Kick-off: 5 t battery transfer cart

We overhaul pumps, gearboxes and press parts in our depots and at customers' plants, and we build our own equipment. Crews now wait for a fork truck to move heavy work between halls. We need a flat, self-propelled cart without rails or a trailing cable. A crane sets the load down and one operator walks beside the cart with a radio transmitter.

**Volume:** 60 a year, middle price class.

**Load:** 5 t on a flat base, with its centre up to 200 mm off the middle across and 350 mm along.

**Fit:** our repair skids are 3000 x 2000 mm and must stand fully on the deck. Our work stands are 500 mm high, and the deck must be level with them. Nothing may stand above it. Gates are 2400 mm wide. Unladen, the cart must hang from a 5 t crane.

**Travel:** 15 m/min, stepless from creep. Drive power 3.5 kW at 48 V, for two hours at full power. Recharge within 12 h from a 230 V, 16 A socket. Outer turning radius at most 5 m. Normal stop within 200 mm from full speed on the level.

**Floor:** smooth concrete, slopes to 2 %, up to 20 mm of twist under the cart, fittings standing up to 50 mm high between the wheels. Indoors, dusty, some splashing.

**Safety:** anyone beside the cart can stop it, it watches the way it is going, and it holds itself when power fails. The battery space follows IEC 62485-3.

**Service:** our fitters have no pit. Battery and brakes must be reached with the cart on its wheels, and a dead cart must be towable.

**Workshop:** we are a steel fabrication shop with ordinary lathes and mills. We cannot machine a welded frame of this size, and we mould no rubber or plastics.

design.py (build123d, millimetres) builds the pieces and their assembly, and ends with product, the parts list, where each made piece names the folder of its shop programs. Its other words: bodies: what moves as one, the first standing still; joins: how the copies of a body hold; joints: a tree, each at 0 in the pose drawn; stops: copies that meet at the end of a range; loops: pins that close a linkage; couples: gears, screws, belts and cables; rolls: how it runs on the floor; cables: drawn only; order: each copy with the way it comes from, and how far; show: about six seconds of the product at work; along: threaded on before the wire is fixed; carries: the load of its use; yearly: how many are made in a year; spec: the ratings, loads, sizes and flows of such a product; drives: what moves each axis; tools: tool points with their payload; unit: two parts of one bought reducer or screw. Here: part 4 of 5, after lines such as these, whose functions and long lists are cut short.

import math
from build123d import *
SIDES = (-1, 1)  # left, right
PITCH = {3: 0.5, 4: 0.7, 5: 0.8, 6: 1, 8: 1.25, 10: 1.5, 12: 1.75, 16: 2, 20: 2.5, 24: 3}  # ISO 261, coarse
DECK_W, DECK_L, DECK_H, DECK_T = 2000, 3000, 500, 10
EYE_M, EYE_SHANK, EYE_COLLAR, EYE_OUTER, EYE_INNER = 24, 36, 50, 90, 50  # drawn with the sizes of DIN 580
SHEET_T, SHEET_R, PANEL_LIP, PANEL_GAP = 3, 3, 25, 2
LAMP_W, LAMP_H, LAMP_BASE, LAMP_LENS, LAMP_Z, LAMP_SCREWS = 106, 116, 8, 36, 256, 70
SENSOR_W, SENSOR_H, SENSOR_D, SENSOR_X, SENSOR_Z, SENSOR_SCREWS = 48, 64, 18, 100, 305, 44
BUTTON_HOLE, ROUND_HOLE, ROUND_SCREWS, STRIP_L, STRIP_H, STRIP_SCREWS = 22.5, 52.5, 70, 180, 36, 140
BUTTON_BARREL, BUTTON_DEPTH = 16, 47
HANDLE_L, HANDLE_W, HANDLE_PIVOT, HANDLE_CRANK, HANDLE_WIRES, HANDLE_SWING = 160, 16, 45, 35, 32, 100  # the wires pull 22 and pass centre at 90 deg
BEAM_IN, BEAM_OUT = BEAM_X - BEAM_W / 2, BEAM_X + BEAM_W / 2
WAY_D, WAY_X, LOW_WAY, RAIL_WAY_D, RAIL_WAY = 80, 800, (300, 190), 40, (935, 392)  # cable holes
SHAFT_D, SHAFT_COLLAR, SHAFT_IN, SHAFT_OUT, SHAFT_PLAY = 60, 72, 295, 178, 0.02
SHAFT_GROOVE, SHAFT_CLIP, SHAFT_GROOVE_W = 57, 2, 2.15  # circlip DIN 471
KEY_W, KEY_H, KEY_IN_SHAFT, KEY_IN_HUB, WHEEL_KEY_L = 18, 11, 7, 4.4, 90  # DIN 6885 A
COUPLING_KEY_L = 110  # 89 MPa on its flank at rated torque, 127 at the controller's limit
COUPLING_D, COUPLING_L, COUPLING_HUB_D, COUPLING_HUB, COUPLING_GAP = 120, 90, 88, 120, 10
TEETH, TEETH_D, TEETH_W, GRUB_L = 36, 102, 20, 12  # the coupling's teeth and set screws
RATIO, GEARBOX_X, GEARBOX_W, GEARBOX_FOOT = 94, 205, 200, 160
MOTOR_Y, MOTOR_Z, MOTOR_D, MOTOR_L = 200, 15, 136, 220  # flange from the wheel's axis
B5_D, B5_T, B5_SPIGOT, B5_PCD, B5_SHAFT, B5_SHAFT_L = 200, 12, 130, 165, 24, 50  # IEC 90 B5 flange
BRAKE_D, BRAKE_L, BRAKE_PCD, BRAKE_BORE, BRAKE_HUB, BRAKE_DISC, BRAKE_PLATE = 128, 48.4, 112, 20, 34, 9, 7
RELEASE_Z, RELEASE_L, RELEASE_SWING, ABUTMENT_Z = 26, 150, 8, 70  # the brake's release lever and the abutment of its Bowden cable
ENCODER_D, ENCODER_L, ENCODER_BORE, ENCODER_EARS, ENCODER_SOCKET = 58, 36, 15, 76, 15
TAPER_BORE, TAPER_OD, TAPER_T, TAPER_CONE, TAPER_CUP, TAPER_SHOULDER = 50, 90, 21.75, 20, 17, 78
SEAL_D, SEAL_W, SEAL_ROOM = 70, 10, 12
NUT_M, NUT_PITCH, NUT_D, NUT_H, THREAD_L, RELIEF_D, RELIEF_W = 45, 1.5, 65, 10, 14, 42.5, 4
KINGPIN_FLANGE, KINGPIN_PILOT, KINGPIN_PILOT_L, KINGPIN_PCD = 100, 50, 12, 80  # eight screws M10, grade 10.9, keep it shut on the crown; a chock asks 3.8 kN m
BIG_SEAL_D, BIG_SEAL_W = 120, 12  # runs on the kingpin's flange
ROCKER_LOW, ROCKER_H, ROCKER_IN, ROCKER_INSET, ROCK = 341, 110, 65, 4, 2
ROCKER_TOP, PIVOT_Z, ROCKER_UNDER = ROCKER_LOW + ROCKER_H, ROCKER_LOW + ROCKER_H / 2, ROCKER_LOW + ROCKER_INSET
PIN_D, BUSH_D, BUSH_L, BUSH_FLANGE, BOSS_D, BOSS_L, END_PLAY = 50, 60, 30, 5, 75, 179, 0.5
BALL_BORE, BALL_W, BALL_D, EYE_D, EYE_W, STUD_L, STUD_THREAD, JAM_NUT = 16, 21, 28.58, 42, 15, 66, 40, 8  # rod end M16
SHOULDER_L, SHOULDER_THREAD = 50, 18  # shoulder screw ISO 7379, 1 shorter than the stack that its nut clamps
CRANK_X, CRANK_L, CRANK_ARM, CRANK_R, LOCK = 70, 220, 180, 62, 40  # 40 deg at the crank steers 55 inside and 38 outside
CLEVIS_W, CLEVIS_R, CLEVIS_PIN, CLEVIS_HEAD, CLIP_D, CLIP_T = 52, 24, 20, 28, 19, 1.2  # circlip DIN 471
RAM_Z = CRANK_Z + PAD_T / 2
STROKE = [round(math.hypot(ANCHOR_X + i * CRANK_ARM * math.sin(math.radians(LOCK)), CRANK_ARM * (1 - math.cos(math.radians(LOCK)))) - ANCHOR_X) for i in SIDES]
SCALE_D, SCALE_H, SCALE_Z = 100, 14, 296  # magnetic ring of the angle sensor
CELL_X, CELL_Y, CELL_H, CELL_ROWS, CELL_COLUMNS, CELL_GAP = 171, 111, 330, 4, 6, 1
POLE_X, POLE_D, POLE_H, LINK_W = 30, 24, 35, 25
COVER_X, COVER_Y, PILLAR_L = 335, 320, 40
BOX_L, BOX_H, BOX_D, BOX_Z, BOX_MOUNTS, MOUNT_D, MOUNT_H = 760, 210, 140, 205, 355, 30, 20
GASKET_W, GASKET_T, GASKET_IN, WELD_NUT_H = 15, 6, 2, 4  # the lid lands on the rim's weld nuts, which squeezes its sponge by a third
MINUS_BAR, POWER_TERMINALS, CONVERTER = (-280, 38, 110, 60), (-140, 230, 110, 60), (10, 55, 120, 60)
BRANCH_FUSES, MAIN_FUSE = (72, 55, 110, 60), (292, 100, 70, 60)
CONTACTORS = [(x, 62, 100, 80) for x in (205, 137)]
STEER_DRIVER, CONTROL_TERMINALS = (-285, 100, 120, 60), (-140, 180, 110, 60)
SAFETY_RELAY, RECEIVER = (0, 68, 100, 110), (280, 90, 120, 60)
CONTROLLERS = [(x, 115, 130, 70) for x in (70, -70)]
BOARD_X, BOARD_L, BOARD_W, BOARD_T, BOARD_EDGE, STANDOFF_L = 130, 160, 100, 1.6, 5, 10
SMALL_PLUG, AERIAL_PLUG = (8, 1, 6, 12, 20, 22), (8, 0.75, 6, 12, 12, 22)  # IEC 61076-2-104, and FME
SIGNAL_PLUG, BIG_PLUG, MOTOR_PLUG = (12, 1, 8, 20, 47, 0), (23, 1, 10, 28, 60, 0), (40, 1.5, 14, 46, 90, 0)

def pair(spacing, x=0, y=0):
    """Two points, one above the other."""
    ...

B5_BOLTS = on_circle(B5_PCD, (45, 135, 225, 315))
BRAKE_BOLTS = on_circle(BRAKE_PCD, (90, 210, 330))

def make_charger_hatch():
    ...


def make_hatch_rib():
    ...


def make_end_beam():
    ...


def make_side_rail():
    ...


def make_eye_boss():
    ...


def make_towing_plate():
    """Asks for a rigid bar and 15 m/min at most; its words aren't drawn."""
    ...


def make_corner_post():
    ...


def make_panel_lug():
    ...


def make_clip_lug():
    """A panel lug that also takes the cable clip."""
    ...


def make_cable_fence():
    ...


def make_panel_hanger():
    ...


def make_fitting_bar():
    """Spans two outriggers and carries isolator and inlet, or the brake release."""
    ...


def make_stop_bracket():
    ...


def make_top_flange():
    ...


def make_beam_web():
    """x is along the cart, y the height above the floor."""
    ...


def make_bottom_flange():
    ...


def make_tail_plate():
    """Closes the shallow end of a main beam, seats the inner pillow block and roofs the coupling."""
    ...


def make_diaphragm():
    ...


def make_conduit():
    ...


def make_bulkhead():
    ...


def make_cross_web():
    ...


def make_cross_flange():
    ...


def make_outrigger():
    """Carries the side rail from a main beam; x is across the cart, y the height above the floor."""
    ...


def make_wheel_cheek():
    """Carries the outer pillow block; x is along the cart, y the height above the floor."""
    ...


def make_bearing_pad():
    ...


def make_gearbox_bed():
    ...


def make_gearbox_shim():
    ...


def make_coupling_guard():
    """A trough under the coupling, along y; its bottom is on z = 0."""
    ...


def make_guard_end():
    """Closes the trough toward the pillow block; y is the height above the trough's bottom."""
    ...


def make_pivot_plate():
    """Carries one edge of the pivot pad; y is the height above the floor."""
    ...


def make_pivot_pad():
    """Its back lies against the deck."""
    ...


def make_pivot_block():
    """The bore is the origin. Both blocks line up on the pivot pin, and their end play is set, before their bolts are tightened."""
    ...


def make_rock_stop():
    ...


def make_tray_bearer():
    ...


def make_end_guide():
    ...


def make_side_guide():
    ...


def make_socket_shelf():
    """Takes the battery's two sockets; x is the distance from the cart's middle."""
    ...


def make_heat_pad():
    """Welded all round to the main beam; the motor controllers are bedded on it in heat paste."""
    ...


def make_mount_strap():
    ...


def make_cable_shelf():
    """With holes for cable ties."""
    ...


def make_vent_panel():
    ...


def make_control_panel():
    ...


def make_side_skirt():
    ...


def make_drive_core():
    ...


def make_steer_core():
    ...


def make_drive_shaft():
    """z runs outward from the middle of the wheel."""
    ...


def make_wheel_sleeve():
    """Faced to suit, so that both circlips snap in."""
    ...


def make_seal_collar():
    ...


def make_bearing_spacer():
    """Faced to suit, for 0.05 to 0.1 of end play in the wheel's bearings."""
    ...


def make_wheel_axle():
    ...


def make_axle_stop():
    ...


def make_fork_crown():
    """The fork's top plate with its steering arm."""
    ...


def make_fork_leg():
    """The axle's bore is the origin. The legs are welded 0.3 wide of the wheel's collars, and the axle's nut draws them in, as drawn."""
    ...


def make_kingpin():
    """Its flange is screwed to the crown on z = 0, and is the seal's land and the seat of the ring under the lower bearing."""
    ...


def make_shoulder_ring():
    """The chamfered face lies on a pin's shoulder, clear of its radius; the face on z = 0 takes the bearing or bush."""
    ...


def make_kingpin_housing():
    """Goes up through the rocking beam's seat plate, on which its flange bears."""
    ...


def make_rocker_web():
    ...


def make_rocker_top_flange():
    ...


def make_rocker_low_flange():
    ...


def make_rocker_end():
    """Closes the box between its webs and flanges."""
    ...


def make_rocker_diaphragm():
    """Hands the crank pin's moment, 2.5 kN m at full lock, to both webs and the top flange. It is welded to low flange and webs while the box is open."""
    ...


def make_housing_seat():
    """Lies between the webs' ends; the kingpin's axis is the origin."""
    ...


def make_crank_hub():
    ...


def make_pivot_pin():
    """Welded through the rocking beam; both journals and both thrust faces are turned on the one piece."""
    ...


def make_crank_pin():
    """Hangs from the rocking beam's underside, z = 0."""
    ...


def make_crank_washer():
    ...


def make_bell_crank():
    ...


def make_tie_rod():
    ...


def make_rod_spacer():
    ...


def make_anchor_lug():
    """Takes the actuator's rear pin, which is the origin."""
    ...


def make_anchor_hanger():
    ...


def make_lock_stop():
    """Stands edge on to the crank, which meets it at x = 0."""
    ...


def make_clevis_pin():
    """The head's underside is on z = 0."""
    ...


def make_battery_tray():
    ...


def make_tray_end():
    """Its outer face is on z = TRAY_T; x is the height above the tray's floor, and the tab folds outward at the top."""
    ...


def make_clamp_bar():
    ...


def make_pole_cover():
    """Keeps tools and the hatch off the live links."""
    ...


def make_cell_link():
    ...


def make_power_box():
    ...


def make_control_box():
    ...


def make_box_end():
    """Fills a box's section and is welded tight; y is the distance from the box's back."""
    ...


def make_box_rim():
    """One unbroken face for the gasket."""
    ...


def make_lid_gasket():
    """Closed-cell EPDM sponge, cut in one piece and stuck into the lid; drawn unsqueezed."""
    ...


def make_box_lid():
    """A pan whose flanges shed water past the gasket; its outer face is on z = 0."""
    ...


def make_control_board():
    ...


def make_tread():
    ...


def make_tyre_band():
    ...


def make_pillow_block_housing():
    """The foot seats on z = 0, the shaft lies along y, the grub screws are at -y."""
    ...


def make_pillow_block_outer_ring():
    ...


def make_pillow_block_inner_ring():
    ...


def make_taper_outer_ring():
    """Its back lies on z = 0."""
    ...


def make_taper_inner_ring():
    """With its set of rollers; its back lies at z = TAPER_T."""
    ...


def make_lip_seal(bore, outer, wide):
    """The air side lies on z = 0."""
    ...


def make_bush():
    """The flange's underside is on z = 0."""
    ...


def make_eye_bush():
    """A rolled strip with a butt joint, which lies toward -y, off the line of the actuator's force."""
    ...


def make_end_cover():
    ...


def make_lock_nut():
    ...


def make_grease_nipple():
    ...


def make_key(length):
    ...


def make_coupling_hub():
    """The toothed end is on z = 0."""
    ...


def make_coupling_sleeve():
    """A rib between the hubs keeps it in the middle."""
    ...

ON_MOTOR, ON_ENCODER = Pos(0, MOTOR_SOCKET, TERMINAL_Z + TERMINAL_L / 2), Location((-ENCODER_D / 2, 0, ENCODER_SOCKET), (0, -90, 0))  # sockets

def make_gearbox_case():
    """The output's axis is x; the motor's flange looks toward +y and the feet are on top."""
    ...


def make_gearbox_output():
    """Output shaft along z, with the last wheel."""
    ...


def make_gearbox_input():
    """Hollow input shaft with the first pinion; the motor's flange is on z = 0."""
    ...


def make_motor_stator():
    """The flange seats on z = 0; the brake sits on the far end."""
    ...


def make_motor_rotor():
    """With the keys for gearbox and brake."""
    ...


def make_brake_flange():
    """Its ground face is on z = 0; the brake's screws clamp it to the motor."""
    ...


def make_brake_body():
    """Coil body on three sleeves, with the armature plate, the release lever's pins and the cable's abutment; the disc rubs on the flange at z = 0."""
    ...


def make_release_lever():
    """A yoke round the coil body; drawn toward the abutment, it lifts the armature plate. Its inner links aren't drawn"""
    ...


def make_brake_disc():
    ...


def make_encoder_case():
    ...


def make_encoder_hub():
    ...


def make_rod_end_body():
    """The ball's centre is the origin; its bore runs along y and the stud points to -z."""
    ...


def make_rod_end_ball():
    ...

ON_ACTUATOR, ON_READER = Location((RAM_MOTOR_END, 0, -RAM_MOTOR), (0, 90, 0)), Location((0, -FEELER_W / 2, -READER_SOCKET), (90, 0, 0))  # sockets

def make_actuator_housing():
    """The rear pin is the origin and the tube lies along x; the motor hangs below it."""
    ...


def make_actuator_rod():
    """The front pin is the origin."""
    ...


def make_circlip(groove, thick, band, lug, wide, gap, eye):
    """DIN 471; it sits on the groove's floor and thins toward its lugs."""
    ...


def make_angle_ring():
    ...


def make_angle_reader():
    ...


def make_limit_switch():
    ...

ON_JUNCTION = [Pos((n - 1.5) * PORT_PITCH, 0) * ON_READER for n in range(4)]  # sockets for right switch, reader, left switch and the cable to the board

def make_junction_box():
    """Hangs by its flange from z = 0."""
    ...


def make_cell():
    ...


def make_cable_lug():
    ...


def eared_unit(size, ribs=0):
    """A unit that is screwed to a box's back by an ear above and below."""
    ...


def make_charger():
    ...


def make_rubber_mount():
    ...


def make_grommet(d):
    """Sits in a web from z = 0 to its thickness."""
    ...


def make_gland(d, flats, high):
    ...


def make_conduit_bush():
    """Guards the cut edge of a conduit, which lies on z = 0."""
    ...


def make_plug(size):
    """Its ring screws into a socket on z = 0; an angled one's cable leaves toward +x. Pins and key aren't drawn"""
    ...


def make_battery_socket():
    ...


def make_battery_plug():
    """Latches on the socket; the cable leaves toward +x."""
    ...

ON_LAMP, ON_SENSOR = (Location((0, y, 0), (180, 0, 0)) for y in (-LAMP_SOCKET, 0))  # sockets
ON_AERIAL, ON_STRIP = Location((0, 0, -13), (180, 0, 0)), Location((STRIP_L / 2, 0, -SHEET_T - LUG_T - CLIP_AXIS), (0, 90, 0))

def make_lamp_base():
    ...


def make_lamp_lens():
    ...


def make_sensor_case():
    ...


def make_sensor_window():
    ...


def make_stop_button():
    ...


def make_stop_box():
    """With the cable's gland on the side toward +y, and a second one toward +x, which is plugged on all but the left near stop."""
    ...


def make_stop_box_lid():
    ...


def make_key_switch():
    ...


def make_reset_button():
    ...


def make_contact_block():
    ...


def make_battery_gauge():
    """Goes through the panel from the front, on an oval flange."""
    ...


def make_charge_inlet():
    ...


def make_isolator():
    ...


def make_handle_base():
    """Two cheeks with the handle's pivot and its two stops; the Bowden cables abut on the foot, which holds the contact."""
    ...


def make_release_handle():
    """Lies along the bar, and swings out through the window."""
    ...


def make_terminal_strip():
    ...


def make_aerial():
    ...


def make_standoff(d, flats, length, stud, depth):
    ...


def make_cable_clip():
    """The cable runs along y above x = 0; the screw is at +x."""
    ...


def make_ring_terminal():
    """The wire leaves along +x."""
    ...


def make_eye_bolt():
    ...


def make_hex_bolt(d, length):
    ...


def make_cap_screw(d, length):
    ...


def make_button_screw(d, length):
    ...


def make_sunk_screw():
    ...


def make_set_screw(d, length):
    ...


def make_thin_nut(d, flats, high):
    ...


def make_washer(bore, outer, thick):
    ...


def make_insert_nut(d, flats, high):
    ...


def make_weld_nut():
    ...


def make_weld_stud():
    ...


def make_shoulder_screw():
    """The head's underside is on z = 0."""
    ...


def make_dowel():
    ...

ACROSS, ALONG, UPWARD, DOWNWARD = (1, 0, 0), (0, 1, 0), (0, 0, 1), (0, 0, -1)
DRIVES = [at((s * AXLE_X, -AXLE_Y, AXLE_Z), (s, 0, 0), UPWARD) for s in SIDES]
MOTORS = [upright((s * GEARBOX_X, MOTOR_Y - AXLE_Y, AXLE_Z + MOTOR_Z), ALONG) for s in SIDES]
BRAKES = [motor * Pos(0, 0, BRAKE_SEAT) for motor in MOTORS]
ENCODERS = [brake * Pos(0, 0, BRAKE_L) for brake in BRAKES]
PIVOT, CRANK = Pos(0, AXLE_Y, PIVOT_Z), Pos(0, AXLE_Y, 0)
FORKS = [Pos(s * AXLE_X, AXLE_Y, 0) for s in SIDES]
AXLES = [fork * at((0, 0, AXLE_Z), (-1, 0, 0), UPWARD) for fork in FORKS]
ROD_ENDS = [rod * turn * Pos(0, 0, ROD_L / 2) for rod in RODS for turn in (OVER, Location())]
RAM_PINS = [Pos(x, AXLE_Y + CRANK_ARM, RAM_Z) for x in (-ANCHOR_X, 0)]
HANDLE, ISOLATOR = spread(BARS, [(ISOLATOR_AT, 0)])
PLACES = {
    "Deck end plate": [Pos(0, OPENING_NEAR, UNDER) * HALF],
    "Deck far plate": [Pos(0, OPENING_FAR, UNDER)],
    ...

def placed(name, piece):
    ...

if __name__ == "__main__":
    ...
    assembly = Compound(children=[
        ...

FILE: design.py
        *placed("Charger hatch", make_charger_hatch()),  # Charger hatch
        *placed("Hatch rib", make_hatch_rib()),  # Hatch rib
        *placed("Hatch screw", make_sunk_screw()),  # Hatch screw
        *placed("End beam", make_end_beam()),  # End beam
        *placed("Side rail", make_side_rail()),  # Side rail
        *placed("Eye boss", make_eye_boss()),  # Eye boss
        *placed("Towing plate", make_towing_plate()),  # Towing plate
        *placed("Lifting eye", make_eye_bolt()),  # Lifting eye
        *placed("Corner post", make_corner_post()),  # Corner post
        *placed("Panel lug", make_panel_lug()),  # Panel lug
        *placed("Clip lug", make_clip_lug()),  # Clip lug
        *placed("Panel hanger", make_panel_hanger()),  # Panel hanger
        *placed("Top flange", make_top_flange()),  # Top flange
        *placed("Beam web", make_beam_web()),  # Beam web
        *placed("Bottom flange", make_bottom_flange()),  # Bottom flange
        *placed("Tail plate", make_tail_plate()),  # Tail plate
        *placed("Diaphragm", make_diaphragm()),  # Diaphragm
        *placed("Conduit", make_conduit()),  # Conduit
        *placed("Bulkhead", make_bulkhead()),  # Bulkhead
        *placed("Cross web", make_cross_web()),  # Cross web
        *placed("Cross flange", make_cross_flange()),  # Cross flange
        *placed("Outrigger", make_outrigger()),  # Outrigger
        *placed("Wheel cheek", make_wheel_cheek()),  # Wheel cheek
        *placed("Bearing pad", make_bearing_pad()),  # Bearing pad
        *placed("Gearbox bed", make_gearbox_bed()),  # Gearbox bed
        *placed("Pivot plate", make_pivot_plate()),  # Pivot plate
        *placed("Pivot pad", make_pivot_pad()),  # Pivot pad
        *placed("Rock stop", make_rock_stop()),  # Rock stop
        *placed("Tray bearer", make_tray_bearer()),  # Tray bearer
        *placed("End guide", make_end_guide()),  # End guide
        *placed("Side guide", make_side_guide()),  # Side guide
        *placed("Socket shelf", make_socket_shelf()),  # Socket shelf
        *placed("Heat pad", make_heat_pad()),  # Heat pad
        *placed("Mount strap", make_mount_strap()),  # Mount strap
        *placed("Cable shelf", make_cable_shelf()),  # Cable shelf
        *placed("Cable fence", make_cable_fence()),  # Cable fence
        *placed("Conduit bush", make_conduit_bush()),  # Conduit bush
        *placed("Web grommet", make_grommet(WAY_D)),  # Web grommet
        *placed("Rail grommet", make_grommet(RAIL_WAY_D)),  # Rail grommet
        *placed("Cable clip", make_cable_clip()),  # Cable clip
        *placed("Clip screw", make_cap_screw(5, 10)),  # Clip screw
        *placed("Fitting bar", make_fitting_bar()),  # Fitting bar
        *placed("Stop bracket", make_stop_bracket()),  # Stop bracket
        *placed("Stop box", make_stop_box()),  # Stop box
        *placed("Stop box screw", make_cap_screw(4, 12)),  # Stop box screw
        *placed("Stop box lid", make_stop_box_lid()),  # Stop box lid
        *placed("Stop button", make_stop_button()),  # Stop button
        *placed("Stop contacts", make_contact_block()),  # Stop contacts
        *placed("Isolator", make_isolator()),  # Isolator
        *placed("Charge inlet", make_charge_inlet()),  # Charge inlet
        *placed("Handle base", make_handle_base()),  # Handle base
        *placed("Release handle", make_release_handle()),  # Release handle
        *placed("Frame screw", make_cap_screw(5, 12)),  # Frame screw
        *placed("Earth stud", make_weld_stud()),  # Earth stud
        *placed("Earth stud nut", make_thin_nut(5, 8, 4.7)),  # Earth stud nut
        *placed("Earth terminal", make_ring_terminal()),  # Earth terminal
        *placed("Earth nut", make_insert_nut(5, 8, 4.7)),  # Earth nut
        *placed("Vent panel", make_vent_panel()),  # Vent panel
        *placed("Control panel", make_control_panel()),  # Control panel
        *placed("Side skirt", make_side_skirt()),  # Side skirt
        *placed("Panel screw", make_button_screw(10, 16)),  # Panel screw
        *placed("Lamp base", make_lamp_base()),  # Lamp base
        *placed("Lamp lens", make_lamp_lens()),  # Lamp lens
        *placed("Obstacle sensor", make_sensor_case()),  # Obstacle sensor
        *placed("Sensor window", make_sensor_window()),  # Sensor window
        *placed("Lamp and sensor screw", make_cap_screw(5, 8)),  # Lamp and sensor screw
        *placed("Lamp and sensor plug", make_plug(SMALL_PLUG)),  # Lamp and sensor plug
        *placed("Key switch", make_key_switch()),  # Key switch
        *placed("Reset button", make_reset_button()),  # Reset button
        *placed("Panel stop button", make_stop_button()),  # Panel stop button
        *placed("Button nut", make_thin_nut(22, 28, 6)),  # Button nut
        *placed("Key contacts", make_contact_block()),  # Key contacts
        *placed("Reset contacts", make_contact_block()),  # Reset contacts
        *placed("Panel stop contacts", make_contact_block()),  # Panel stop contacts
        *placed("Battery gauge", make_battery_gauge()),  # Battery gauge
        *placed("Terminal strip", make_terminal_strip()),  # Terminal strip
        *placed("Panel plug", make_plug(BIG_PLUG)),  # Panel plug
        *placed("Fitting screw", make_button_screw(5, 12)),  # Fitting screw
        *placed("Aerial", make_aerial()),  # Aerial
        *placed("Aerial nut", make_thin_nut(12, 18, 6)),  # Aerial nut
        *placed("Aerial plug", make_plug(AERIAL_PLUG)),  # Aerial plug
        *placed("Panel weld nut", make_weld_nut()),  # Panel weld nut
        *placed("Drive wheel core", make_drive_core()),  # Drive wheel core
        *placed("Tread", make_tread()),  # Tread
        *placed("Tyre band", make_tyre_band()),  # Tyre band
        *placed("Drive shaft", make_drive_shaft()),  # Drive shaft
        *placed("Wheel key", make_key(WHEEL_KEY_L)),  # Wheel key
        *placed("Wheel sleeve", make_wheel_sleeve()),  # Wheel sleeve
        *placed("Pillow block", make_pillow_block_housing()),  # Pillow block
        *placed("Pillow block outer ring", make_pillow_block_outer_ring()),  # Pillow block outer ring
        *placed("Pillow block inner ring", make_pillow_block_inner_ring()),  # Pillow block inner ring
        *placed("Block washer", make_washer(17, 30, 3)),  # Block washer
        *placed("Block bolt", make_hex_bolt(16, 50)),  # Block bolt
        *placed("Shaft circlip", make_circlip(SHAFT_GROOVE, SHAFT_CLIP, 5.8, 7.4, 5, 6.3, 2.5)),  # Shaft circlip
        *placed("Coupling hub", make_coupling_hub()),  # Coupling hub
        *placed("Coupling key", make_key(COUPLING_KEY_L)),  # Coupling key
        *placed("Coupling set screw", make_set_screw(10, GRUB_L)),  # Coupling set screw
        *placed("Coupling sleeve", make_coupling_sleeve()),  # Coupling sleeve
        *placed("Gearbox", make_gearbox_case()),  # Gearbox
        *placed("Gearbox output", make_gearbox_output()),  # Gearbox output
        *placed("Gearbox input", make_gearbox_input()),  # Gearbox input
        *placed("Gearbox shim", make_gearbox_shim()),  # Gearbox shim
        *placed("Gearbox bolt", make_hex_bolt(16, 45)),  # Gearbox bolt
        *placed("Gearbox dowel", make_dowel()),  # Gearbox dowel
        *placed("Coupling guard", make_coupling_guard()),  # Coupling guard
        *placed("Guard end", make_guard_end()),  # Guard end
        *placed("Guard screw", make_cap_screw(8, 16)),  # Guard screw
        *placed("Motor stator", make_motor_stator()),  # Motor stator
        *placed("Motor rotor", make_motor_rotor()),  # Motor rotor
        *placed("Motor screw", make_cap_screw(10, 25)),  # Motor screw
        *placed("Motor plug", make_plug(MOTOR_PLUG)),  # Motor plug
        *placed("Brake", make_brake_body()),  # Brake
        *placed("Brake flange", make_brake_flange()),  # Brake flange
        *placed("Brake disc", make_brake_disc()),  # Brake disc
        *placed("Release lever", make_release_lever()),  # Release lever
        *placed("Brake screw", make_cap_screw(6, 70)),  # Brake screw
        *placed("Encoder", make_encoder_case()),  # Encoder
        *placed("Encoder hub", make_encoder_hub()),  # Encoder hub
        *placed("Encoder screw", make_cap_screw(5, 8)),  # Encoder screw
        *placed("Signal plug", make_plug(SIGNAL_PLUG)),  # Signal plug
        *placed("Rocker web", make_rocker_web()),  # Rocker web
        *placed("Rocker low flange", make_rocker_low_flange()),  # Rocker low flange
        *placed("Rocker top flange", make_rocker_top_flange()),  # Rocker top flange
        *placed("Rocker end", make_rocker_end()),  # Rocker end
        *placed("Rocker diaphragm", make_rocker_diaphragm()),  # Rocker diaphragm
        *placed("Housing seat", make_housing_seat()),  # Housing seat
        *placed("Kingpin housing", make_kingpin_housing()),  # Kingpin housing
        *placed("Housing screw", make_cap_screw(12, 40)),  # Housing screw
        *placed("Pivot block", make_pivot_block()),  # Pivot block
        *placed("Pivot bolt", make_hex_bolt(20, 140)),  # Pivot bolt
        *placed("Bush", make_bush()),  # Bush
        *placed("Pivot pin", make_pivot_pin()),  # Pivot pin
        *placed("Crank pin", make_crank_pin()),  # Crank pin
        *placed("Anchor lug", make_anchor_lug()),  # Anchor lug
        *placed("Anchor hanger", make_anchor_hanger()),  # Anchor hanger
        *placed("Lock stop", make_lock_stop()),  # Lock stop
        *placed("Kingpin cup", make_taper_outer_ring()),  # Kingpin cup
        *placed("Kingpin cone", make_taper_inner_ring()),  # Kingpin cone
        *placed("Kingpin seal", make_lip_seal(KINGPIN_FLANGE, BIG_SEAL_D, BIG_SEAL_W)),  # Kingpin seal
        *placed("Kingpin nut", make_lock_nut()),  # Kingpin nut
        *placed("End cover", make_end_cover()),  # End cover
        *placed("Grease nipple", make_grease_nipple()),  # Grease nipple
        *placed("Fork crown", make_fork_crown()),  # Fork crown
        *placed("Fork leg", make_fork_leg()),  # Fork leg
        *placed("Axle stop", make_axle_stop()),  # Axle stop
        *placed("Kingpin", make_kingpin()),  # Kingpin
        *placed("Shoulder ring", make_shoulder_ring()),  # Shoulder ring
        *placed("Kingpin screw", make_cap_screw(10, 30)),  # Kingpin screw
        *placed("Steered wheel core", make_steer_core()),  # Steered wheel core
        *placed("Wheel cup", make_taper_outer_ring()),  # Wheel cup
        *placed("Wheel cone", make_taper_inner_ring()),  # Wheel cone
        *placed("Wheel seal", make_lip_seal(SEAL_D, TAPER_OD, SEAL_W)),  # Wheel seal
        *placed("Seal collar", make_seal_collar()),  # Seal collar
        *placed("Bearing spacer", make_bearing_spacer()),  # Bearing spacer
        *placed("Wheel axle", make_wheel_axle()),  # Wheel axle
        *placed("Axle nut", make_lock_nut()),  # Axle nut
        *placed("Bell crank", make_bell_crank()),  # Bell crank
        *placed("Crank hub", make_crank_hub()),  # Crank hub
        *placed("Crank washer", make_crank_washer()),  # Crank washer
        *placed("Crank bolt", make_hex_bolt(12, 30)),  # Crank bolt
        *placed("Angle ring", make_angle_ring()),  # Angle ring
        *placed("Ring set screw", make_set_screw(5, 12)),  # Ring set screw
        *placed("Angle reader", make_angle_reader()),  # Angle reader
        *placed("Limit switch", make_limit_switch()),  # Limit switch
        *placed("Junction box", make_junction_box()),  # Junction box
        *placed("Feeler screw", make_cap_screw(5, 12)),  # Feeler screw
        *placed("Tie rod", make_tie_rod()),  # Tie rod
        *placed("Rod end", make_rod_end_body()),  # Rod end
        *placed("Rod end ball", make_rod_end_ball()),  # Rod end ball
        *placed("Jam nut", make_thin_nut(16, 24, JAM_NUT)),  # Jam nut
        *placed("Rod spacer", make_rod_spacer()),  # Rod spacer
        *placed("Rod bolt", make_shoulder_screw()),  # Rod bolt
        *placed("Rod washer", make_washer(13, 24, 2.5)),  # Rod washer
        *placed("Rod nut", make_insert_nut(12, 18, 10.8)),  # Rod nut
        *placed("Actuator", make_actuator_housing()),  # Actuator
        *placed("Actuator rod", make_actuator_rod()),  # Actuator rod
        *placed("Actuator plug", make_plug(BIG_PLUG)),  # Actuator plug
        *placed("Eye bush", make_eye_bush()),  # Eye bush
        *placed("Clevis pin", make_clevis_pin()),  # Clevis pin
        *placed("Circlip", make_circlip(CLIP_D, CLIP_T, 2.6, 4, 4, 3.6, 2)),  # Circlip
        *placed("Battery tray", make_battery_tray()),  # Battery tray
        *placed("Tray end", make_tray_end()),  # Tray end
        *placed("Tray bolt", make_hex_bolt(12, 20)),  # Tray bolt
        *placed("Cell", make_cell()),  # Cell
        *placed("Clamp bar", make_clamp_bar()),  # Clamp bar
        *placed("Bar screw", make_cap_screw(6, 16)),  # Bar screw
        *placed("Cell link", make_cell_link()),  # Cell link
        *placed("Cable lug", make_cable_lug()),  # Cable lug
        *placed("Pole bolt", make_hex_bolt(8, 16)),  # Pole bolt
        *placed("Cover pillar", make_standoff(5, 8, PILLAR_L, 8, 10)),  # Cover pillar
        *placed("Pole cover", make_pole_cover()),  # Pole cover
        *placed("Cover screw", make_button_screw(5, 10)),  # Cover screw
        *placed("Control box", make_control_box()),  # Control box
        *placed("Power box", make_power_box()),  # Power box
        *placed("Box end", make_box_end()),  # Box end
        *placed("Box weld nut", make_weld_nut()),  # Box weld nut
        *placed("Box rim", make_box_rim()),  # Box rim
        *placed("Rim weld nut", make_weld_nut()),  # Rim weld nut
        *placed("Box lid", make_box_lid()),  # Box lid
        *placed("Lid gasket", make_lid_gasket()),  # Lid gasket
        *placed("Lid screw", make_button_screw(5, 12)),  # Lid screw
        *placed("Rubber mount", make_rubber_mount()),  # Rubber mount
        *placed("Mount screw", make_cap_screw(8, 10)),  # Mount screw
        *placed("Charger", make_charger()),  # Charger
        *placed("Minus bar", eared_unit(MINUS_BAR)),  # Minus bar
        *placed("Motor controller", eared_unit(CONTROLLERS[0], 5)),  # Motor controller
        *placed("Power terminals", eared_unit(POWER_TERMINALS)),  # Power terminals
        *placed("Converter", eared_unit(CONVERTER, 4)),  # Converter
        *placed("Branch fuses", eared_unit(BRANCH_FUSES)),  # Branch fuses
        *placed("Contactor", eared_unit(CONTACTORS[0])),  # Contactor
        *placed("Main fuse", eared_unit(MAIN_FUSE)),  # Main fuse
        *placed("Steering driver", eared_unit(STEER_DRIVER, 4)),  # Steering driver
        *placed("Control terminals", eared_unit(CONTROL_TERMINALS)),  # Control terminals
        *placed("Safety relay", eared_unit(SAFETY_RELAY)),  # Safety relay
        *placed("Radio receiver", eared_unit(RECEIVER)),  # Radio receiver
        *placed("Unit screw", make_cap_screw(5, 12)),  # Unit screw
        *placed("Cable gland", make_gland(25, 30, 30)),  # Cable gland
        *placed("Battery socket", make_battery_socket()),  # Battery socket
        *placed("Gland nut", make_thin_nut(25, 32, 6)),  # Gland nut
        *placed("Small gland", make_gland(16, 20, 24)),  # Small gland
        *placed("Small gland nut", make_thin_nut(16, 22, 5)),  # Small gland nut
        *placed("Battery plug", make_battery_plug()),  # Battery plug
        *placed("Control board", make_control_board()),  # Control board
        *placed("Standoff", make_standoff(3, 5.5, STANDOFF_L, 6, 6)),  # Standoff
        *placed("Board screw", make_cap_screw(3, 6)),  # Board screw
    ])


# ---------------------------------------------------------------- pieces

S355, S235, C45 = "structural steel S355", "mild steel S235", "steel C45"
YELLOW, DECK_GREY, PANEL_GREY, BOX_GREY, BLACK = "#e6a408 paint", "#a39d92 paint", "#353d42 paint", "light grey paint", "black paint"


def every(*names):
    return [f"{name}-{n + 1}" for name in names for n in range(len(PLACES[name]))]


def half(k, *names):
    """The left (or near) half of these pieces' copies for k = 0, the other half for k = 1."""
    return [copy for name in names for copy in every(name)[k * len(PLACES[name]) // 2:(k + 1) * len(PLACES[name]) // 2]]


def some(name, *numbers):
    return [f"{name}-{n}" for n in numbers]


def tyre(n):
    return [f"Tread-{n}", f"Tyre band-{n}"]


def on_side(k, *names):
    """The copies that lie outside the left main beam for k = 0, outside the right one for k = 1."""
    return [f"{name}-{n + 1}" for name in names for n, place in enumerate(PLACES[name]) if SIDES[k] * place.position.X > BEAM_OUT]


def made(material, finish, *names):
    return {name: {"folder": name.lower().replace(" ", "_"), "material": material, "finish": finish} for name in names}


def bought(name, material, finish, grams, threads=(), **more):
    return {"bought": name, "material": material, "finish": finish, "grams": grams, **({"threads": list(threads)} if threads else {}), **more}


def thread(d, start, end, male=False, pitch=None):
    return {"male": male, "d": d, "pitch": pitch or PITCH[d], "from": list(start), "to": list(end)}


def tapped(d, points, start, end, **more):
    return [thread(d, (x, y, start), (x, y, end), **more) for x, y in points]


def socket_thread(plug, place):
    start, end = (tuple(round(c, 3) + 0 for c in (place * Pos(0, 0, z)).position) for z in (0, -plug[2] - 0.5))
    return [thread(plug[0], start, end, pitch=plug[1])]


def bought_plug(name, grams, plug):
    return bought(name, "brass and PA6", "black plastic", grams, tapped(plug[0], CENTRE, 0, -plug[2], male=True, pitch=plug[1]))


CENTRE = [(0, 0)]
DECK_PLATES, HATCHES = ["Deck end plate", "Deck far plate", "Deck side plate"], ["Hatch", "Drive hatch", "Charger hatch"]
FRAME_PLATES = ["Top flange", "Beam web", "Bottom flange", "Tail plate", "Diaphragm", "Bulkhead", "Cross web", "Cross flange", "Outrigger", "Wheel cheek",
                "Bearing pad", "Gearbox bed", "Pivot plate", "Pivot pad", "Rock stop", "Tray bearer", "Mount strap"]
ROCKER_PARTS = ["Rocker web", "Rocker low flange", "Rocker top flange", "Rocker end", "Rocker diaphragm", "Housing seat", "Pivot pin", "Crank pin", "Anchor lug", "Anchor hanger", "Lock stop"]
UCP = "pillow block UCP212, shaft 60, 69.8 high, bolts 184 apart"
TAPER = "taper roller bearing 30210, 50 x 90 x 21.75"
GEARBOX = f"helical-bevel gearbox, three stages, {RATIO}:1, 1550 N m, foot mounted, input IEC 90 B5"
MOTOR = "brushless motor 48 V 1.75 kW 1500 rpm, IEC 90 B5, IP54, with Hall sensors and socket M40"
BRAKE = "spring-applied brake 24 V 30 W, sprung for 8 N m, with steel friction flange, hand release lever and cable abutment"
RELEASE = "over-centre hand lever for two Bowden cables, 22 mm of pull, with a break contact 24 V"
ENCODER = "hollow-shaft incremental encoder 24 V, 1024 lines, with socket M12"
ACTUATOR = "self-locking screw actuator 48 V 900 W, 25 kN, 15 mm/s, stroke 240, with clevises, end switches, hand drive and socket M23"
ROD_END = "rod end M16, male, right-hand, bore 16, maintenance-free, 23.2 kN"
COUPLING = "steel sleeve gear coupling with two flush grease nipples, long hubs, bores 60 with keyways, 2800 N m"
TYRE = "press-on tyre 300 x 150 x 240, polyurethane 95 Shore A on a steel band, 4000 kg at 6 km/h"
LAMP = "LED warning lamp with sounder 24 V 5 W, red, IP65, with brass inserts M5 and socket M8"
SENSOR = "optical obstacle sensor 24 V 1 W, 0.3 to 3 m, two tested outputs, IP67, with brass inserts M5 and socket M8"
STOP = "emergency stop station 68 x 68 with two cable glands and a plug for one of them, mushroom 40, two break contacts 24 V 3 A, IP65"
PANEL_STOP = "emergency stop button 22 mm, mushroom 40, twist to release, with a clip-on block of two break contacts 24 V 3 A, IP65"
KEY = "key switch 22 mm, with a clip-on contact block 24 V 3 A"
RESET = "push button 22 mm, with a clip-on contact block 24 V 3 A"
CONNECTOR = "single-pole battery connector 200 A, keyed, latching and finger-safe: panel socket M25 x 1.5 and angled plug for 35 mm2"
CUP, CONE = bought(TAPER, "bearing steel 100Cr6", "ground steel", 178), bought(TAPER, "bearing steel 100Cr6", "ground steel", 362)
KM9 = bought("self-locking bearing lock nut KM9, M45 x 1.5", "steel", "blackened steel", 120, tapped(NUT_M, CENTRE, 0, NUT_H, pitch=NUT_PITCH))
BARREL = tapped(22, CENTRE, 0, -BUTTON_BARREL, male=True, pitch=1)

PIECES = {
    **made(S355, DECK_GREY, *DECK_PLATES, *HATCHES, "Hatch rib"),
    **made(S355, YELLOW, "End beam", "Side rail", "Eye boss", *FRAME_PLATES),
    **made(S235, YELLOW, "Corner post", "Panel lug", "Clip lug", "Panel hanger", "Conduit", "Cable shelf", "Cable fence",
           "End guide", "Side guide", "Socket shelf", "Heat pad", "Fitting bar", "Stop bracket"),
    **made(S235, PANEL_GREY, "Vent panel", "Control panel", "Side skirt"),
    **made(S355, BLACK, *ROCKER_PARTS, "Pivot block", "Kingpin housing", "Fork crown", "Fork leg", "Axle stop", "Bell crank", "Crank hub", "Tie rod"),
    **made(S235, BLACK, "Battery tray", "Tray end", "Clamp bar", "Coupling guard", "Guard end"),
    **made("PP", "grey plastic", "Pole cover"),
    **made(S235, BOX_GREY, "Control box", "Power box", "Box end", "Box rim", "Box lid"),
    **made("foam", "black rubber", "Lid gasket"),
    **made(S235, "zinc steel", "Crank washer", "Rod spacer", "Gearbox shim", "Towing plate"),
    **made(C45, "turned steel", "Wheel sleeve", "Seal collar", "Bearing spacer", "Shoulder ring", "Wheel axle", "Clevis pin"),
    **made("cast steel", BLACK, "Drive wheel core", "Steered wheel core"),
    **made("alloy steel 42CrMo4", "turned steel", "Drive shaft", "Kingpin"),
    **made("copper", "copper", "Cell link"),
    **made("FR4", "green", "Control board"),
    "Lifting eye": bought("high-strength rotating eye bolt M24, at least 2500 kg at 90 deg", "forged alloy steel", YELLOW, 809, tapped(EYE_M, CENTRE, 0, -EYE_SHANK, male=True)),
    "Conduit bush": bought("push-in end bush for tube 80 x 5, EPDM", "rubber EPDM", "black rubber", 12),
    "Web grommet": bought("cable grommet 80 x 20, EPDM", "rubber EPDM", "black rubber", 45),
    "Rail grommet": bought("cable grommet 40 x 20, EPDM", "rubber EPDM", "black rubber", 20),
    "Cable clip": bought("rubber-lined steel cable clip for 12 mm, hole M5", "zinc steel", "zinc steel", 7),
    "Earth terminal": bought("crimp ring terminal M5, 1.5-2.5 mm2", "copper, tinned", "tin", 0.8),
    "Earth stud": bought("weld stud M5 x 16, ISO 13918 PT, steel 4.8, copper plated", "steel", "copper", 2.5, tapped(5, CENTRE, 1, 16, male=True)),
    **{name: bought("hexagon weld nut DIN 929 M5, plain steel", "steel", "bright steel", 2, tapped(5, CENTRE, -0.7, WELD_NUT_H)) for name in ("Panel weld nut", "Box weld nut", "Rim weld nut")},
    # wheels and traction
    "Tread": bought(TYRE, "polyurethane rubber", "#5a2418 rubber", 3500),
    "Tyre band": bought(TYRE, "steel", BLACK, 7300),
    "Pillow block": bought(UCP, "cast iron", "green paint", 3200),
    "Pillow block outer ring": bought(UCP, "bearing steel 100Cr6 with rubber seals", "bright steel", 825),
    "Pillow block inner ring": bought(UCP, "bearing steel 100Cr6", "bright steel", 675),
    "Wheel key": bought(f"parallel key DIN6885 A 18 x 11 x {WHEEL_KEY_L}, steel C45", C45, "bright steel", 133),
    "Coupling key": bought(f"parallel key DIN6885 A 18 x 11 x {COUPLING_KEY_L}, steel C45", C45, "bright steel", 164),
    "Shaft circlip": bought("shaft circlip DIN 471 60 x 2, groove 57 x 2.15", "spring steel", "blackened steel", 13.3, flexible=True),
    "Coupling hub": bought(COUPLING, "steel", "blackened steel", 3200, [thread(10, (-COUPLING_HUB_D / 2, 0, -COUPLING_HUB / 2), (-SHAFT_D / 2, 0, -COUPLING_HUB / 2))]),
    "Coupling sleeve": bought(COUPLING, "steel", "blackened steel", 2900),
    "Gearbox dowel": bought("pull dowel ISO 8735 10 x 60, hardened, with a thread M6 in its end", "steel", "ground steel", 35),
    "Gearbox": bought(GEARBOX, "cast iron", "#35608c paint", 42000, [thread(10, (x, MOTOR_Y, MOTOR_Z + z), (x, MOTOR_Y - B5_T - 4, MOTOR_Z + z)) for x, z in B5_BOLTS]),
    "Gearbox output": bought(GEARBOX, "case-hardening steel 16MnCr5", "ground steel", 14000),
    "Gearbox input": bought(GEARBOX, "case-hardening steel 16MnCr5", "ground steel", 1600),
    "Motor stator": bought(MOTOR, "aluminium and electrical steel", "#35608c paint", 13500, tapped(6, BRAKE_BOLTS, MOTOR_L, MOTOR_L - 16) + socket_thread(MOTOR_PLUG, ON_MOTOR)),
    "Motor rotor": bought(MOTOR, "steel", "ground steel", 6500),
    "Motor plug": bought_plug("keyed hybrid plug M40, straight: three phases and earth 70 A, brake, Hall sensors, IP67", 330, MOTOR_PLUG),
    "Brake": bought(BRAKE, "steel", "zinc steel", 2800, tapped(5, pair(ENCODER_EARS), BRAKE_L, BRAKE_L - 10)),
    "Brake flange": bought(BRAKE, "steel", "ground steel", 730),
    "Brake disc": bought(BRAKE, "steel with friction linings", "blackened steel", 300),
    "Release lever": bought(BRAKE, "steel", "zinc steel", 230),
    "Handle base": bought(RELEASE, "steel", "zinc steel", 480),
    "Release handle": bought(RELEASE, "steel", "red paint", 220),
    "Encoder": bought(ENCODER, "aluminium", "black paint", 180, socket_thread(SIGNAL_PLUG, ON_ENCODER)),
    "Encoder hub": bought(ENCODER, "stainless steel 304", "bright steel", 50),
    "Signal plug": bought_plug("keyed plug M12 A, 8 pins, straight, moulded on its lead, IP67", 25, SIGNAL_PLUG),
    # steered axle
    "Kingpin cup": CUP, "Kingpin cone": CONE, "Kingpin nut": KM9,
    "Wheel cup": CUP, "Wheel cone": CONE, "Axle nut": KM9,
    "Kingpin seal": bought("radial shaft seal 100 x 120 x 12, NBR", "rubber NBR", "black rubber", 85),
    "Wheel seal": bought("radial shaft seal 70 x 90 x 10, NBR", "rubber NBR", "black rubber", 55),
    "Bush": bought("flanged bush 50 x 60 x 35, flange 75 x 5, graphite-plugged bronze, maintenance-free", "bronze", "bronze", 300),
    "Eye bush": bought("wrapped composite bush 20 x 23 x 25", "mild steel strip with sintered bronze and PTFE lining", "tin-plated steel", 19),
    "End cover": bought("bore end cover 90 x 10, NBR on steel", "rubber NBR", "black rubber", 60),
    "Grease nipple": bought("grease nipple M6, DIN 71412 A, straight", "steel", "zinc steel", 3, tapped(6, CENTRE, 0, -5.5, male=True)),
    "Rod end": bought(ROD_END, "steel", "zinc steel", 132, tapped(BALL_BORE, CENTRE, -STUD_L, STUD_THREAD - STUD_L, male=True)),
    "Rod end ball": bought(ROD_END, "bearing steel", "chrome", 53),
    "Rod bolt": bought("shoulder screw 16 x 50, M12, ISO 7379, 12.9", "alloy steel 12.9", "blackened steel", 124, tapped(12, CENTRE, -SHOULDER_L - 3, -SHOULDER_L - SHOULDER_THREAD, male=True)),
    "Actuator": bought(ACTUATOR, "steel and aluminium", "grey paint", 13500, socket_thread(BIG_PLUG, ON_ACTUATOR)),
    "Actuator rod": bought(ACTUATOR, "steel", "chrome", 3500),
    "Actuator plug": bought_plug("keyed power plug M23, 6 pins, 30 A, straight, IP67", 110, BIG_PLUG),
    "Circlip": bought("shaft circlip DIN 471 20 x 1.2, groove 19 x 1.3", "spring steel", "blackened steel", 1.3, flexible=True),
    "Angle ring": bought("magnetic pole ring 100 x 75 for an absolute angle reader", "stainless steel 430", "blackened steel", 340,
                         [thread(5, (-SCALE_D / 2, 0, SCALE_H / 2), (-BOSS_D / 2, 0, SCALE_H / 2))]),
    "Angle reader": bought("absolute magnetic angle reader 24 V, 0 to 5 V out, IP67, with socket M12", "PBT-GF30", "black plastic", 90, socket_thread(SIGNAL_PLUG, ON_READER)),
    "Limit switch": bought("inductive limit switch 24 V, 8 mm, normally closed, with a lead for a plug M12, IP67", "PBT-GF30", "orange plastic", 110),
    "Junction box": bought("passive sensor junction box 24 V, three sockets M12 with a shared supply and one M12 for the common cable, IP67", "PBT-GF30", "black plastic", 150,
                           [tap for port in ON_JUNCTION for tap in socket_thread(SIGNAL_PLUG, port)]),
    # battery and electrics
    "Cell": bought("sealed lead-acid cell 2 V 250 Ah", "ABS", "#6d7073 plastic", 16500, tapped(8, [(i * POLE_X, 0) for i in SIDES], CELL_H + POLE_H, CELL_H + POLE_H - 16)),
    "Cable lug": bought("tubular cable lug 35 mm2, M8", "copper", "tin", 22),
    "Cover pillar": bought("hexagon standoff M5 x 40, male and female", "brass", "nickel", 18, tapped(5, CENTRE, 0, -8, male=True) + tapped(5, CENTRE, PILLAR_L, PILLAR_L - 10)),
    "Battery socket": bought(CONNECTOR, "PA6-GF30", "black plastic", 70, tapped(25, CENTRE, 0, -12, male=True, pitch=1.5)),
    "Battery plug": bought(CONNECTOR, "PA6-GF30", "orange plastic", 90),
    "Cable gland": bought("cable gland M25 x 1.5 with insert, IP68", "PA6", "grey plastic", 20, tapped(25, CENTRE, 0, -10, male=True, pitch=1.5)),
    "Gland nut": bought("gland lock nut M25 x 1.5", "PA6", "grey plastic", 4, tapped(25, CENTRE, 0, 6, pitch=1.5)),
    "Small gland": bought("cable gland M16 x 1.5 with insert, IP68", "PA6", "grey plastic", 8, tapped(16, CENTRE, 0, -10, male=True, pitch=1.5)),
    "Small gland nut": bought("gland lock nut M16 x 1.5", "PA6", "grey plastic", 2, tapped(16, CENTRE, 0, 5, pitch=1.5)),
    "Rubber mount": bought("anti-vibration mount 30 x 20, M8 stud and socket", "rubber NR on steel", "black rubber", 42,
                           tapped(8, CENTRE, 0, -10, male=True) + tapped(8, CENTRE, MOUNT_H, MOUNT_H - 9)),
    "Charger": bought("automatic battery charger 230 V in, 48 V 30 A out, with input fuse and a contact that opens on mains, IP65", "aluminium", "black anodised", 5500),
    "Minus bar": bought("covered distribution block 160 A, minus pole", "PA6", "blue plastic", 350),
    "Motor controller": bought("four-quadrant brushless motor controller 48 V, 45 A, 65 A peak, IP65, cooled through its base, with precharge, speed ramps, inputs for enable, ahead, back, "
                               "speed 0 to 5 V and encoder, outputs that report turning ahead and back, and a brake output with its own feed", "aluminium", "black anodised", 1300),
    "Power terminals": bought("terminal rail, 2 poles 35 mm2, 6 poles 10 mm2, 40 double-deck poles 1.5 mm2, and two poles with blade fuses ISO 8820-3, 2 A and 5 A, covered", "brass terminals in PA6", "grey plastic", 700),
    "Control terminals": bought("terminal rail, 60 double-deck poles, 1.5 to 4 mm2, covered", "brass terminals in PA6", "grey plastic", 520),
    "Converter": bought("DC-DC converter 48 V to 24 V 10 A", "aluminium", "anodised aluminium", 550),
    "Branch fuses": bought("fuse block 58 V with separate feeds and a minus pole: 2 x 63 A traction, 40 A charger, 30 A steering, 10 A converter, 2 A gauge and precharge", "PA6", "black plastic", 320),
    "Contactor": bought("main contactor 200 A, coil 24 V 12 W, with mirror contact", "PA6-GF30", "black plastic", 700),
    "Main fuse": bought("fuse 150 A 80 V in a covered holder", "PA6-GF30", "black plastic", 300),
    "Steering driver": bought("DC motor driver 48 V 25 A, 40 A peak, with precharge, enable and limit inputs", "aluminium", "black anodised", 700),
    "Safety relay": bought("configurable two-channel safety relay 24 V, 24 inputs, 6 pairs of relay contacts 6 A, with off-delay timers, reset and signal outputs", "PA6", "yellow plastic", 550),
    "Radio receiver": bought("industrial radio receiver 24 V for a joystick transmitter: 6 relay outputs, two-channel stop, ahead and back contacts, and a proportional output 0 to 5 V", "ABS", "orange plastic", 450),
    "Standoff": bought("hexagon standoff M3 x 10, male and female", "brass", "nickel", 2, tapped(3, CENTRE, 0, -6, male=True) + tapped(3, CENTRE, STANDOFF_L, STANDOFF_L - 6)),

    # fittings of the panels and behind the skirts
    "Lamp base": bought(LAMP, "ABS", "black plastic", 140, tapped(5, [(i * LAMP_SCREWS / 2, 0) for i in SIDES], 0, LAMP_BASE - 1) + socket_thread(SMALL_PLUG, ON_LAMP)),
    "Lamp lens": bought(LAMP, "PC", "#f0281a plastic", 110),
    "Obstacle sensor": bought(SENSOR, "ABS", "black plastic", 70, tapped(5, pair(SENSOR_SCREWS), 0, 8) + socket_thread(SMALL_PLUG, ON_SENSOR)),
    "Sensor window": bought(SENSOR, "acrylic", "#6a6e70 plastic", 4),
    "Lamp and sensor plug": bought_plug("keyed plug M8, 4 pins, angled, moulded on its lead, IP67", 10, SMALL_PLUG),
    "Stop box": bought(STOP, "ABS", "grey plastic", 83),
    "Stop box lid": bought(STOP, "ABS", "yellow plastic", 40),
    "Stop button": bought(STOP, "PA6", "red plastic", 40),
    "Key switch": bought(KEY, "zinc", "chrome", 60, BARREL),
    "Reset button": bought(RESET, "PA6", "blue plastic", 20, BARREL),
    "Panel stop button": bought(PANEL_STOP, "PA6", "red plastic", 40, BARREL),
    "Button nut": bought("lock nut M22 x 1 for an operator", "PA6", "black plastic", 3, tapped(22, CENTRE, 0, 6, pitch=1)),
    **{name: bought(unit, "PA6", "grey plastic", 30) for name, unit in (("Stop contacts", STOP), ("Key contacts", KEY), ("Reset contacts", RESET), ("Panel stop contacts", PANEL_STOP))},
    "Battery gauge": bought("battery gauge with hour meter 48 V, 52 mm", "ABS", "black plastic", 80),
    "Charge inlet": bought("mains inlet 230 V 16 A with earth and spring lid, in a closed surface box with glands, IP54", "PA6", "blue plastic", 240),
    "Isolator": bought("lockable battery isolator switch 200 A in a closed box with two glands, IP65", "PA6-GF30", "red plastic", 650),
    "Terminal strip": bought("covered terminal strip, 20 poles, 60 V, with socket M23", "brass terminals in PA6", "grey plastic", 260,
                             tapped(5, [(i * STRIP_SCREWS / 2, 0) for i in SIDES], -SHEET_T, -SHEET_T - 11) + socket_thread(BIG_PLUG, ON_STRIP)),
    "Panel plug": bought_plug("keyed signal plug M23, 19 pins, straight, IP67", 100, BIG_PLUG),
    "Aerial": bought("puck aerial 433 MHz, M12 stud with FME socket", "ABS", "black plastic", 50, tapped(12, CENTRE, 0, -13, male=True) + socket_thread(AERIAL_PLUG, ON_AERIAL)),
    "Aerial plug": bought_plug("coaxial plug FME, angled", 12, AERIAL_PLUG),
    # Screws and bolts without a lock nut carry a locking patch, and the pole bolts a spring washer
    "Panel screw": {"bought": "ISO7380 M10x16", "finish": "zinc steel"},
    **{name: {"bought": size} for size, names in {
        "ISO10642 M10x25": ["Hatch screw"], "ISO7380 M5x10": ["Cover screw"], "ISO7380 M5x12": ["Fitting screw", "Lid screw"],
        "ISO4762 M3x6": ["Board screw"], "ISO4762 M4x12": ["Stop box screw"], "ISO4762 M5x8": ["Lamp and sensor screw", "Encoder screw"], "ISO4762 M5x10": ["Clip screw"],
        "ISO4762 M5x12": ["Feeler screw", "Unit screw", "Frame screw"], "ISO4762 M6x16": ["Bar screw"], "ISO4762 M6x70": ["Brake screw"], "ISO4762 M8x10": ["Mount screw"],
        "ISO4762 M8x16": ["Guard screw"], "ISO4762 M10x25": ["Motor screw"], "ISO4762 M10x30": ["Kingpin screw"], "ISO4762 M12x40": ["Housing screw"],
        "ISO4017 M8x16": ["Pole bolt"], "ISO4017 M12x20": ["Tray bolt"], "ISO4017 M12x30": ["Crank bolt"],
        "ISO4017 M16x45": ["Gearbox bolt"], "ISO4017 M16x50": ["Block bolt"], "ISO4017 M20x140": ["Pivot bolt"], "ISO7089 M12": ["Rod washer"], "ISO7089 M16": ["Block washer"],
        "ISO4032 M5": ["Earth stud nut"], "ISO7040 M5": ["Earth nut"], "ISO7040 M12": ["Rod nut"],
        "ISO4035 M12": ["Aerial nut"], "ISO4035 M16": ["Jam nut"], "ISO4026 M5x12": ["Ring set screw"], "ISO4026 M10x12": ["Coupling set screw"],
    }.items() for name in names},
}

# ---------------------------------------------------------------- bodies, joins and joints

HANDS = ("left", "right")
ROD_PARTS = ("Rod end ball", "Rod spacer", "Rod bolt", "Rod washer", "Rod nut")
AXLE_PLUGS = every("Signal plug")[len(ENCODERS):]
BODIES = {
    "frame": every("Deck end plate"),
    "rocker": every(*ROCKER_PARTS, "Kingpin housing", "Housing screw", "Kingpin cup", "Kingpin seal", "End cover", "Grease nipple", "Crank washer", "Crank bolt", "Angle reader",
                    "Limit switch", "Junction box", "Feeler screw") + AXLE_PLUGS + some("Shoulder ring", 3) + half(0, "Eye bush"),
    "crank": every("Bell crank", "Crank hub", "Angle ring", "Ring set screw") + half(1, "Bush", "Eye bush") + [copy for name in ROD_PARTS for copy in some(name, 1, 3)],
    "actuator": every("Actuator", "Actuator plug") + half(0, "Clevis pin", "Circlip"),
    "ram": every("Actuator rod") + half(1, "Clevis pin", "Circlip"),
    "release handle": every("Release handle"),
}
for k, hand in enumerate(HANDS):
    BODIES[f"{hand} wheel"] = tyre(1 + k) + half(k, "Drive wheel core", "Drive shaft", "Wheel key", "Wheel sleeve", "Pillow block inner ring", "Shaft circlip", "Coupling hub",
                                                 "Coupling key", "Coupling set screw", "Coupling sleeve", "Gearbox output")
    BODIES[f"{hand} rotor"] = half(k, "Motor rotor", "Gearbox input", "Brake disc", "Encoder hub")
    BODIES[f"{hand} release lever"] = half(k, "Release lever")
    BODIES[f"{hand} fork"] = [f"{name}-{2 + 2 * k}" for name in ROD_PARTS] + half(k, "Fork crown", "Fork leg", "Axle stop", "Kingpin", "Kingpin screw", "Kingpin cone", "Kingpin nut", "Wheel cone",
                                                                                 "Seal collar", "Bearing spacer", "Wheel axle", "Axle nut") + some("Shoulder ring", k + 1)
    BODIES[f"{hand} steered wheel"] = tyre(3 + k) + half(k, "Steered wheel core", "Wheel cup", "Wheel seal")
    BODIES[f"{hand} tie rod"] = half(k, "Tie rod", "Rod end", "Jam nut")


def seams(these, those):
    """Each of these is welded to each of those."""
    return [[a, b, "weld"] for a in these for b in those]


def paired(these, those, how):
    return [[a, b, how] for a, b in zip(these, those, strict=True)]


NEAR_DECK, FAR_DECK = every("Deck end plate"), every("Deck far plate")
RIBS = dict(zip(HATCHES, (some("Hatch rib", 1, 2, 3, 4), some("Hatch rib", 5, 6, 7), some("Hatch rib", 8))))
INNER_WEBS, OUTER_WEBS = some("Beam web", 1, 3), some("Beam web", 2, 4)
CROSS_PLATES = every("Cross web", "Bulkhead")
JOINS = [
    *seams(NEAR_DECK + FAR_DECK, every("Deck side plate", "Top flange", "Side rail")),
    *seams(NEAR_DECK, some("Cross flange", 1, 2) + every("Wheel cheek") + ["End beam-1"]),
    *seams(FAR_DECK, some("Cross flange", 3, 6) + some("Outrigger", 4, 8) + every("Pivot plate", "Pivot pad", "Rock stop") + ["End beam-2"]),
    *seams(INNER_WEBS, CROSS_PLATES + every("Gearbox bed", "Cable shelf") + ["Pivot plate-1"]),
    *seams(every("Top flange"), every("Cross flange")),
    *paired(CROSS_PLATES, every("Cross flange"), "weld"),
    *seams(every("Gearbox bed"), some("Cross web", 1, 2)),
    *seams(every("Pivot plate"), every("Pivot pad")), *seams(["End beam-2"], ["Pivot plate-2"]),
    *seams(["End beam-1"], every("Beam web", "Wheel cheek")),
    *seams(every("End beam"), every("Side rail")),
    *paired(every("End beam"), some("Eye boss", 5, 6), "weld"), *paired(every("Towing plate"), every("End beam"), "glue"),
    *seams(every("Tray bearer"), every("Bottom flange")), *paired(every("Tray bearer"), some("Bulkhead", 1, 2), "weld"),
    *seams(["Bulkhead-2"], some("Mount strap", 5, 6)),
    *seams(INNER_WEBS[1:], every("Socket shelf")), *seams(OUTER_WEBS[1:], every("Heat pad")),
    *seams(["Fitting bar-1"], some("Outrigger", 1, 2)), *seams(["Fitting bar-2"], some("Outrigger", 7, 8) + every("Earth stud")),
    *paired(every("Stop bracket"), some("Outrigger", 1, 4, 8, 5), "weld"),
    *paired(every("Corner post"), some("End beam", 2, 1, 1, 2), "weld"),
    *paired(every("Wheel cheek"), some("Outrigger", 1, 5), "weld"), *paired(every("Wheel cheek"), every("Bearing pad"), "weld"),
    *seams(["End beam-1"], some("Panel lug", 1, 2)), *seams(["End beam-2"], every("Clip lug") + some("Panel lug", 11)), *seams(["Side rail-1"], every("Cable fence")),
    *seams(every("Control panel"), every("Panel weld nut")),
    *seams(every("Control box"), on_side(0, "Box weld nut", "Box end")), *seams(every("Power box"), on_side(1, "Box weld nut", "Box end")),
    *paired(every("Box lid"), every("Lid gasket"), "glue"),
    *paired(every("Coupling guard"), every("Guard end"), "weld"),
    *[seam for hatch, ribs in RIBS.items() for seam in seams(every(hatch), ribs)],
    *seams(every("Battery tray"), every("Tray end")),
    *seams(every("Rocker web"), every("Rocker low flange", "Rocker top flange", "Rocker end", "Rocker diaphragm", "Housing seat", "Pivot pin")),
    *seams(every("Rocker end", "Rocker diaphragm"), every("Rocker low flange", "Rocker top flange")), *paired(every("Rocker end"), every("Housing seat"), "weld"),
    *seams(every("Rocker low flange"), every("Crank pin", "Anchor hanger", "Lock stop")),
    *seams(every("Anchor lug"), every("Anchor hanger")),
    *seams(every("Bell crank"), every("Crank hub")),
    *paired(every("Tyre band"), every("Drive wheel core", "Steered wheel core"), "press"),
    *paired(every("Drive wheel core"), every("Drive shaft"), "press"),
    *paired(every("Bush"), every("Pivot block") + 2 * every("Crank hub"), "press"),
    *paired(every("Eye bush"), every("Anchor lug", "Bell crank"), "press"),
    *paired(every("End cover"), every("Kingpin housing"), "press"),
    *paired(every("Shaft circlip"), some("Drive shaft", 1, 1, 2, 2), "snap"),
    *paired(every("Conduit bush"), 2 * every("Conduit"), "press"),
]
for k in (0, 1):
    JOINS += [
        *seams(half(k, "Beam web"), half(k, "Top flange", "Bottom flange", "Tail plate", "Diaphragm", "Conduit")),
        *seams([OUTER_WEBS[k]], half(k, "Outrigger") + some("Mount strap", 1 + 2 * k, 2 + 2 * k)),
        *seams(half(k, "Deck side plate"), half(k, "Top flange", "Side rail", "Wheel cheek") + half(k, "Outrigger")[:-1]),
        *seams(half(k, "Side rail"), half(k, "Outrigger", "Corner post") + some("Eye boss", 1 + 2 * k, 2 + 2 * k) + some("Panel lug", *range(3 + 4 * k, 7 + 4 * k))),
        *seams(half(k, "End beam"), half(k, "Panel hanger")),
        *seams(some("Bulkhead", k + 1), half(k, "End guide")), *seams([INNER_WEBS[k]], half(k, "Side guide")),
        *seams(half(k, "Box rim"), on_side(k, "Control box", "Power box", "Box end", "Rim weld nut")),
        *seams(half(k, "Fork crown"), half(k, "Fork leg")), *seams(half(k, "Axle stop"), some("Fork leg", 2 + 2 * k)),
        *[[ring, f"Kingpin housing-{k + 1}", "press"] for ring in half(k, "Kingpin cup", "Kingpin seal")],
        *[[ring, f"Steered wheel core-{k + 1}", "press"] for ring in half(k, "Wheel cup", "Wheel seal")],
        *[[dowel, "Gearbox bed-1", "press"] for dowel in half(k, "Gearbox dowel")],
    ]


def hinge(name, on, moves, place, axis, **more):
    return {"name": name, "type": "hinge", "on": on, "moves": moves, "at": list(place.position), "axis": list(axis), **more}


INNER_LOCK, OUTER_LOCK = 55, 38
JOINTS = [
    hinge("levelling", "frame", "rocker", PIVOT, ALONG, range=[-ROCK, ROCK], holds_by="load"),
    hinge("crank", "rocker", "crank", CRANK * Pos(0, 0, RAM_Z), UPWARD, range=[-LOCK, LOCK]),
    hinge("actuator swing", "rocker", "actuator", RAM_PINS[0], UPWARD),
    {"name": "steering", "type": "slide", "on": "actuator", "moves": "ram", "at": list(RAM_PINS[1].position), "axis": list(ACROSS), "range": STROKE},
    hinge("brake release", "frame", "release handle", HANDLE * Pos(0, 0, HANDLE_PIVOT), DOWNWARD, range=[0, HANDLE_SWING], holds_by=["Release handle-1", "Handle base-1"]),
]
for k, hand in enumerate(HANDS):
    JOINTS += [
        hinge(f"{hand} wheel", "frame", f"{hand} wheel", DRIVES[k], (-1, 0, 0)),
        hinge(f"{hand} rotor", "frame", f"{hand} rotor", MOTORS[k], ALONG),
        hinge(f"{hand} release lever", "frame", f"{hand} release lever", BRAKES[k] * Pos(0, 0, RELEASE_Z), DOWNWARD, range=[0, RELEASE_SWING]),
        hinge(f"{hand} kingpin", "rocker", f"{hand} fork", FORKS[k] * Pos(0, 0, PIVOT_Z), UPWARD, range=[[-OUTER_LOCK, INNER_LOCK], [-INNER_LOCK, OUTER_LOCK]][k]),
        hinge(f"{hand} steered wheel", f"{hand} fork", f"{hand} steered wheel", AXLES[k], (-1, 0, 0)),
        hinge(f"{hand} tie rod", "crank", f"{hand} tie rod", ROD_ENDS[2 * k], UPWARD),  # a ball at each end
    ]

# ---------------------------------------------------------------- order of assembly


def put(copies, way=None, travel=None, **more):
    return {"put": copies, **({"from": list(way), "travel": travel} if way else {}), **more}


def each(copies, way, travel):
    return [put([copy], way, travel) for copy in copies]


def group(name, steps, way=None, travel=None, **more):
    """What is built on the bench, and then its way in."""
    return [{"group": name, "steps": steps}, put([f"@{name}"], way, travel, **more)]


def axis_of(name, n=1):
    return tuple(Plane(PLACES[name][n - 1]).z_dir)


def screwed(name, travel, copies=None):
    """Each copy goes in along its own axis; those that come the same way share a step."""
    ways = {}
    for copy in copies or every(name):
        ways.setdefault(tuple(round(c, 6) + 0 for c in axis_of(name, int(copy.rsplit("-")[-1]))), []).append(copy)
    return [put(same, way, travel) for way, same in ways.items()]


BACK = (0, -1, 0)
OUTWARD, INWARD = [(s, 0, 0) for s in SIDES], [(-s, 0, 0) for s in SIDES]


def frame_steps():
    """The frame is welded upside down on its deck and turned over once the running gear is in; here it stays upright"""
    steps = [put(NEAR_DECK), put(every("Deck side plate"), DOWNWARD, 50), put(FAR_DECK, DOWNWARD, 50)]
    for copies in (every("Top flange"), every("Cross flange"), INNER_WEBS, every("Diaphragm"), OUTER_WEBS):
        steps.append(put(copies, DOWNWARD, DECK_H))
    steps += [put(half(k, "Conduit"), OUTWARD[k], DECK_H) for k in (0, 1)]
    for names in (("Cross web", "Bulkhead"), ("Gearbox bed", "End guide", "Side guide", "Socket shelf"), ("Pivot pad", "Rock stop"), ("Outrigger", "Pivot plate"),
                  ("Wheel cheek", "Mount strap", "Cable shelf", "Heat pad", "Fitting bar", "Stop bracket"), ("Bottom flange", "Tail plate", "Bearing pad"), ("Tray bearer",)):
        steps.append(put(every(*names), DOWNWARD, DECK_H))
    for k, hand in enumerate(HANDS):
        fence = [put(every("Cable fence"), INWARD[k], 30)] if hand == "left" else []
        steps += group(f"{hand} rail", [put(half(k, "Side rail")), put(some("Eye boss", 1 + 2 * k, 2 + 2 * k), INWARD[k], 100), *fence], OUTWARD[k], 150)
    for k, s in enumerate(SIDES):
        steps += group(f"{('near', 'far')[k]} end beam", [put(half(k, "End beam")), put(some("Eye boss", 5 + k), (0, -s, 0), 100)], (0, s, 0), 150)
    return steps + [put(every("Corner post"), DOWNWARD, 300), put(every("Panel lug", "Clip lug", "Panel hanger"), DOWNWARD, 300),
                    put(every("Earth stud"), ACROSS, 20), put(every("Cable clip"), BACK, 20), put(every("Clip screw"), path=[[0, -30, 0], [0, 0, -340]]),
                    *screwed("Conduit bush", 25), *screwed("Web grommet", 25), *screwed("Rail grommet", 25)]
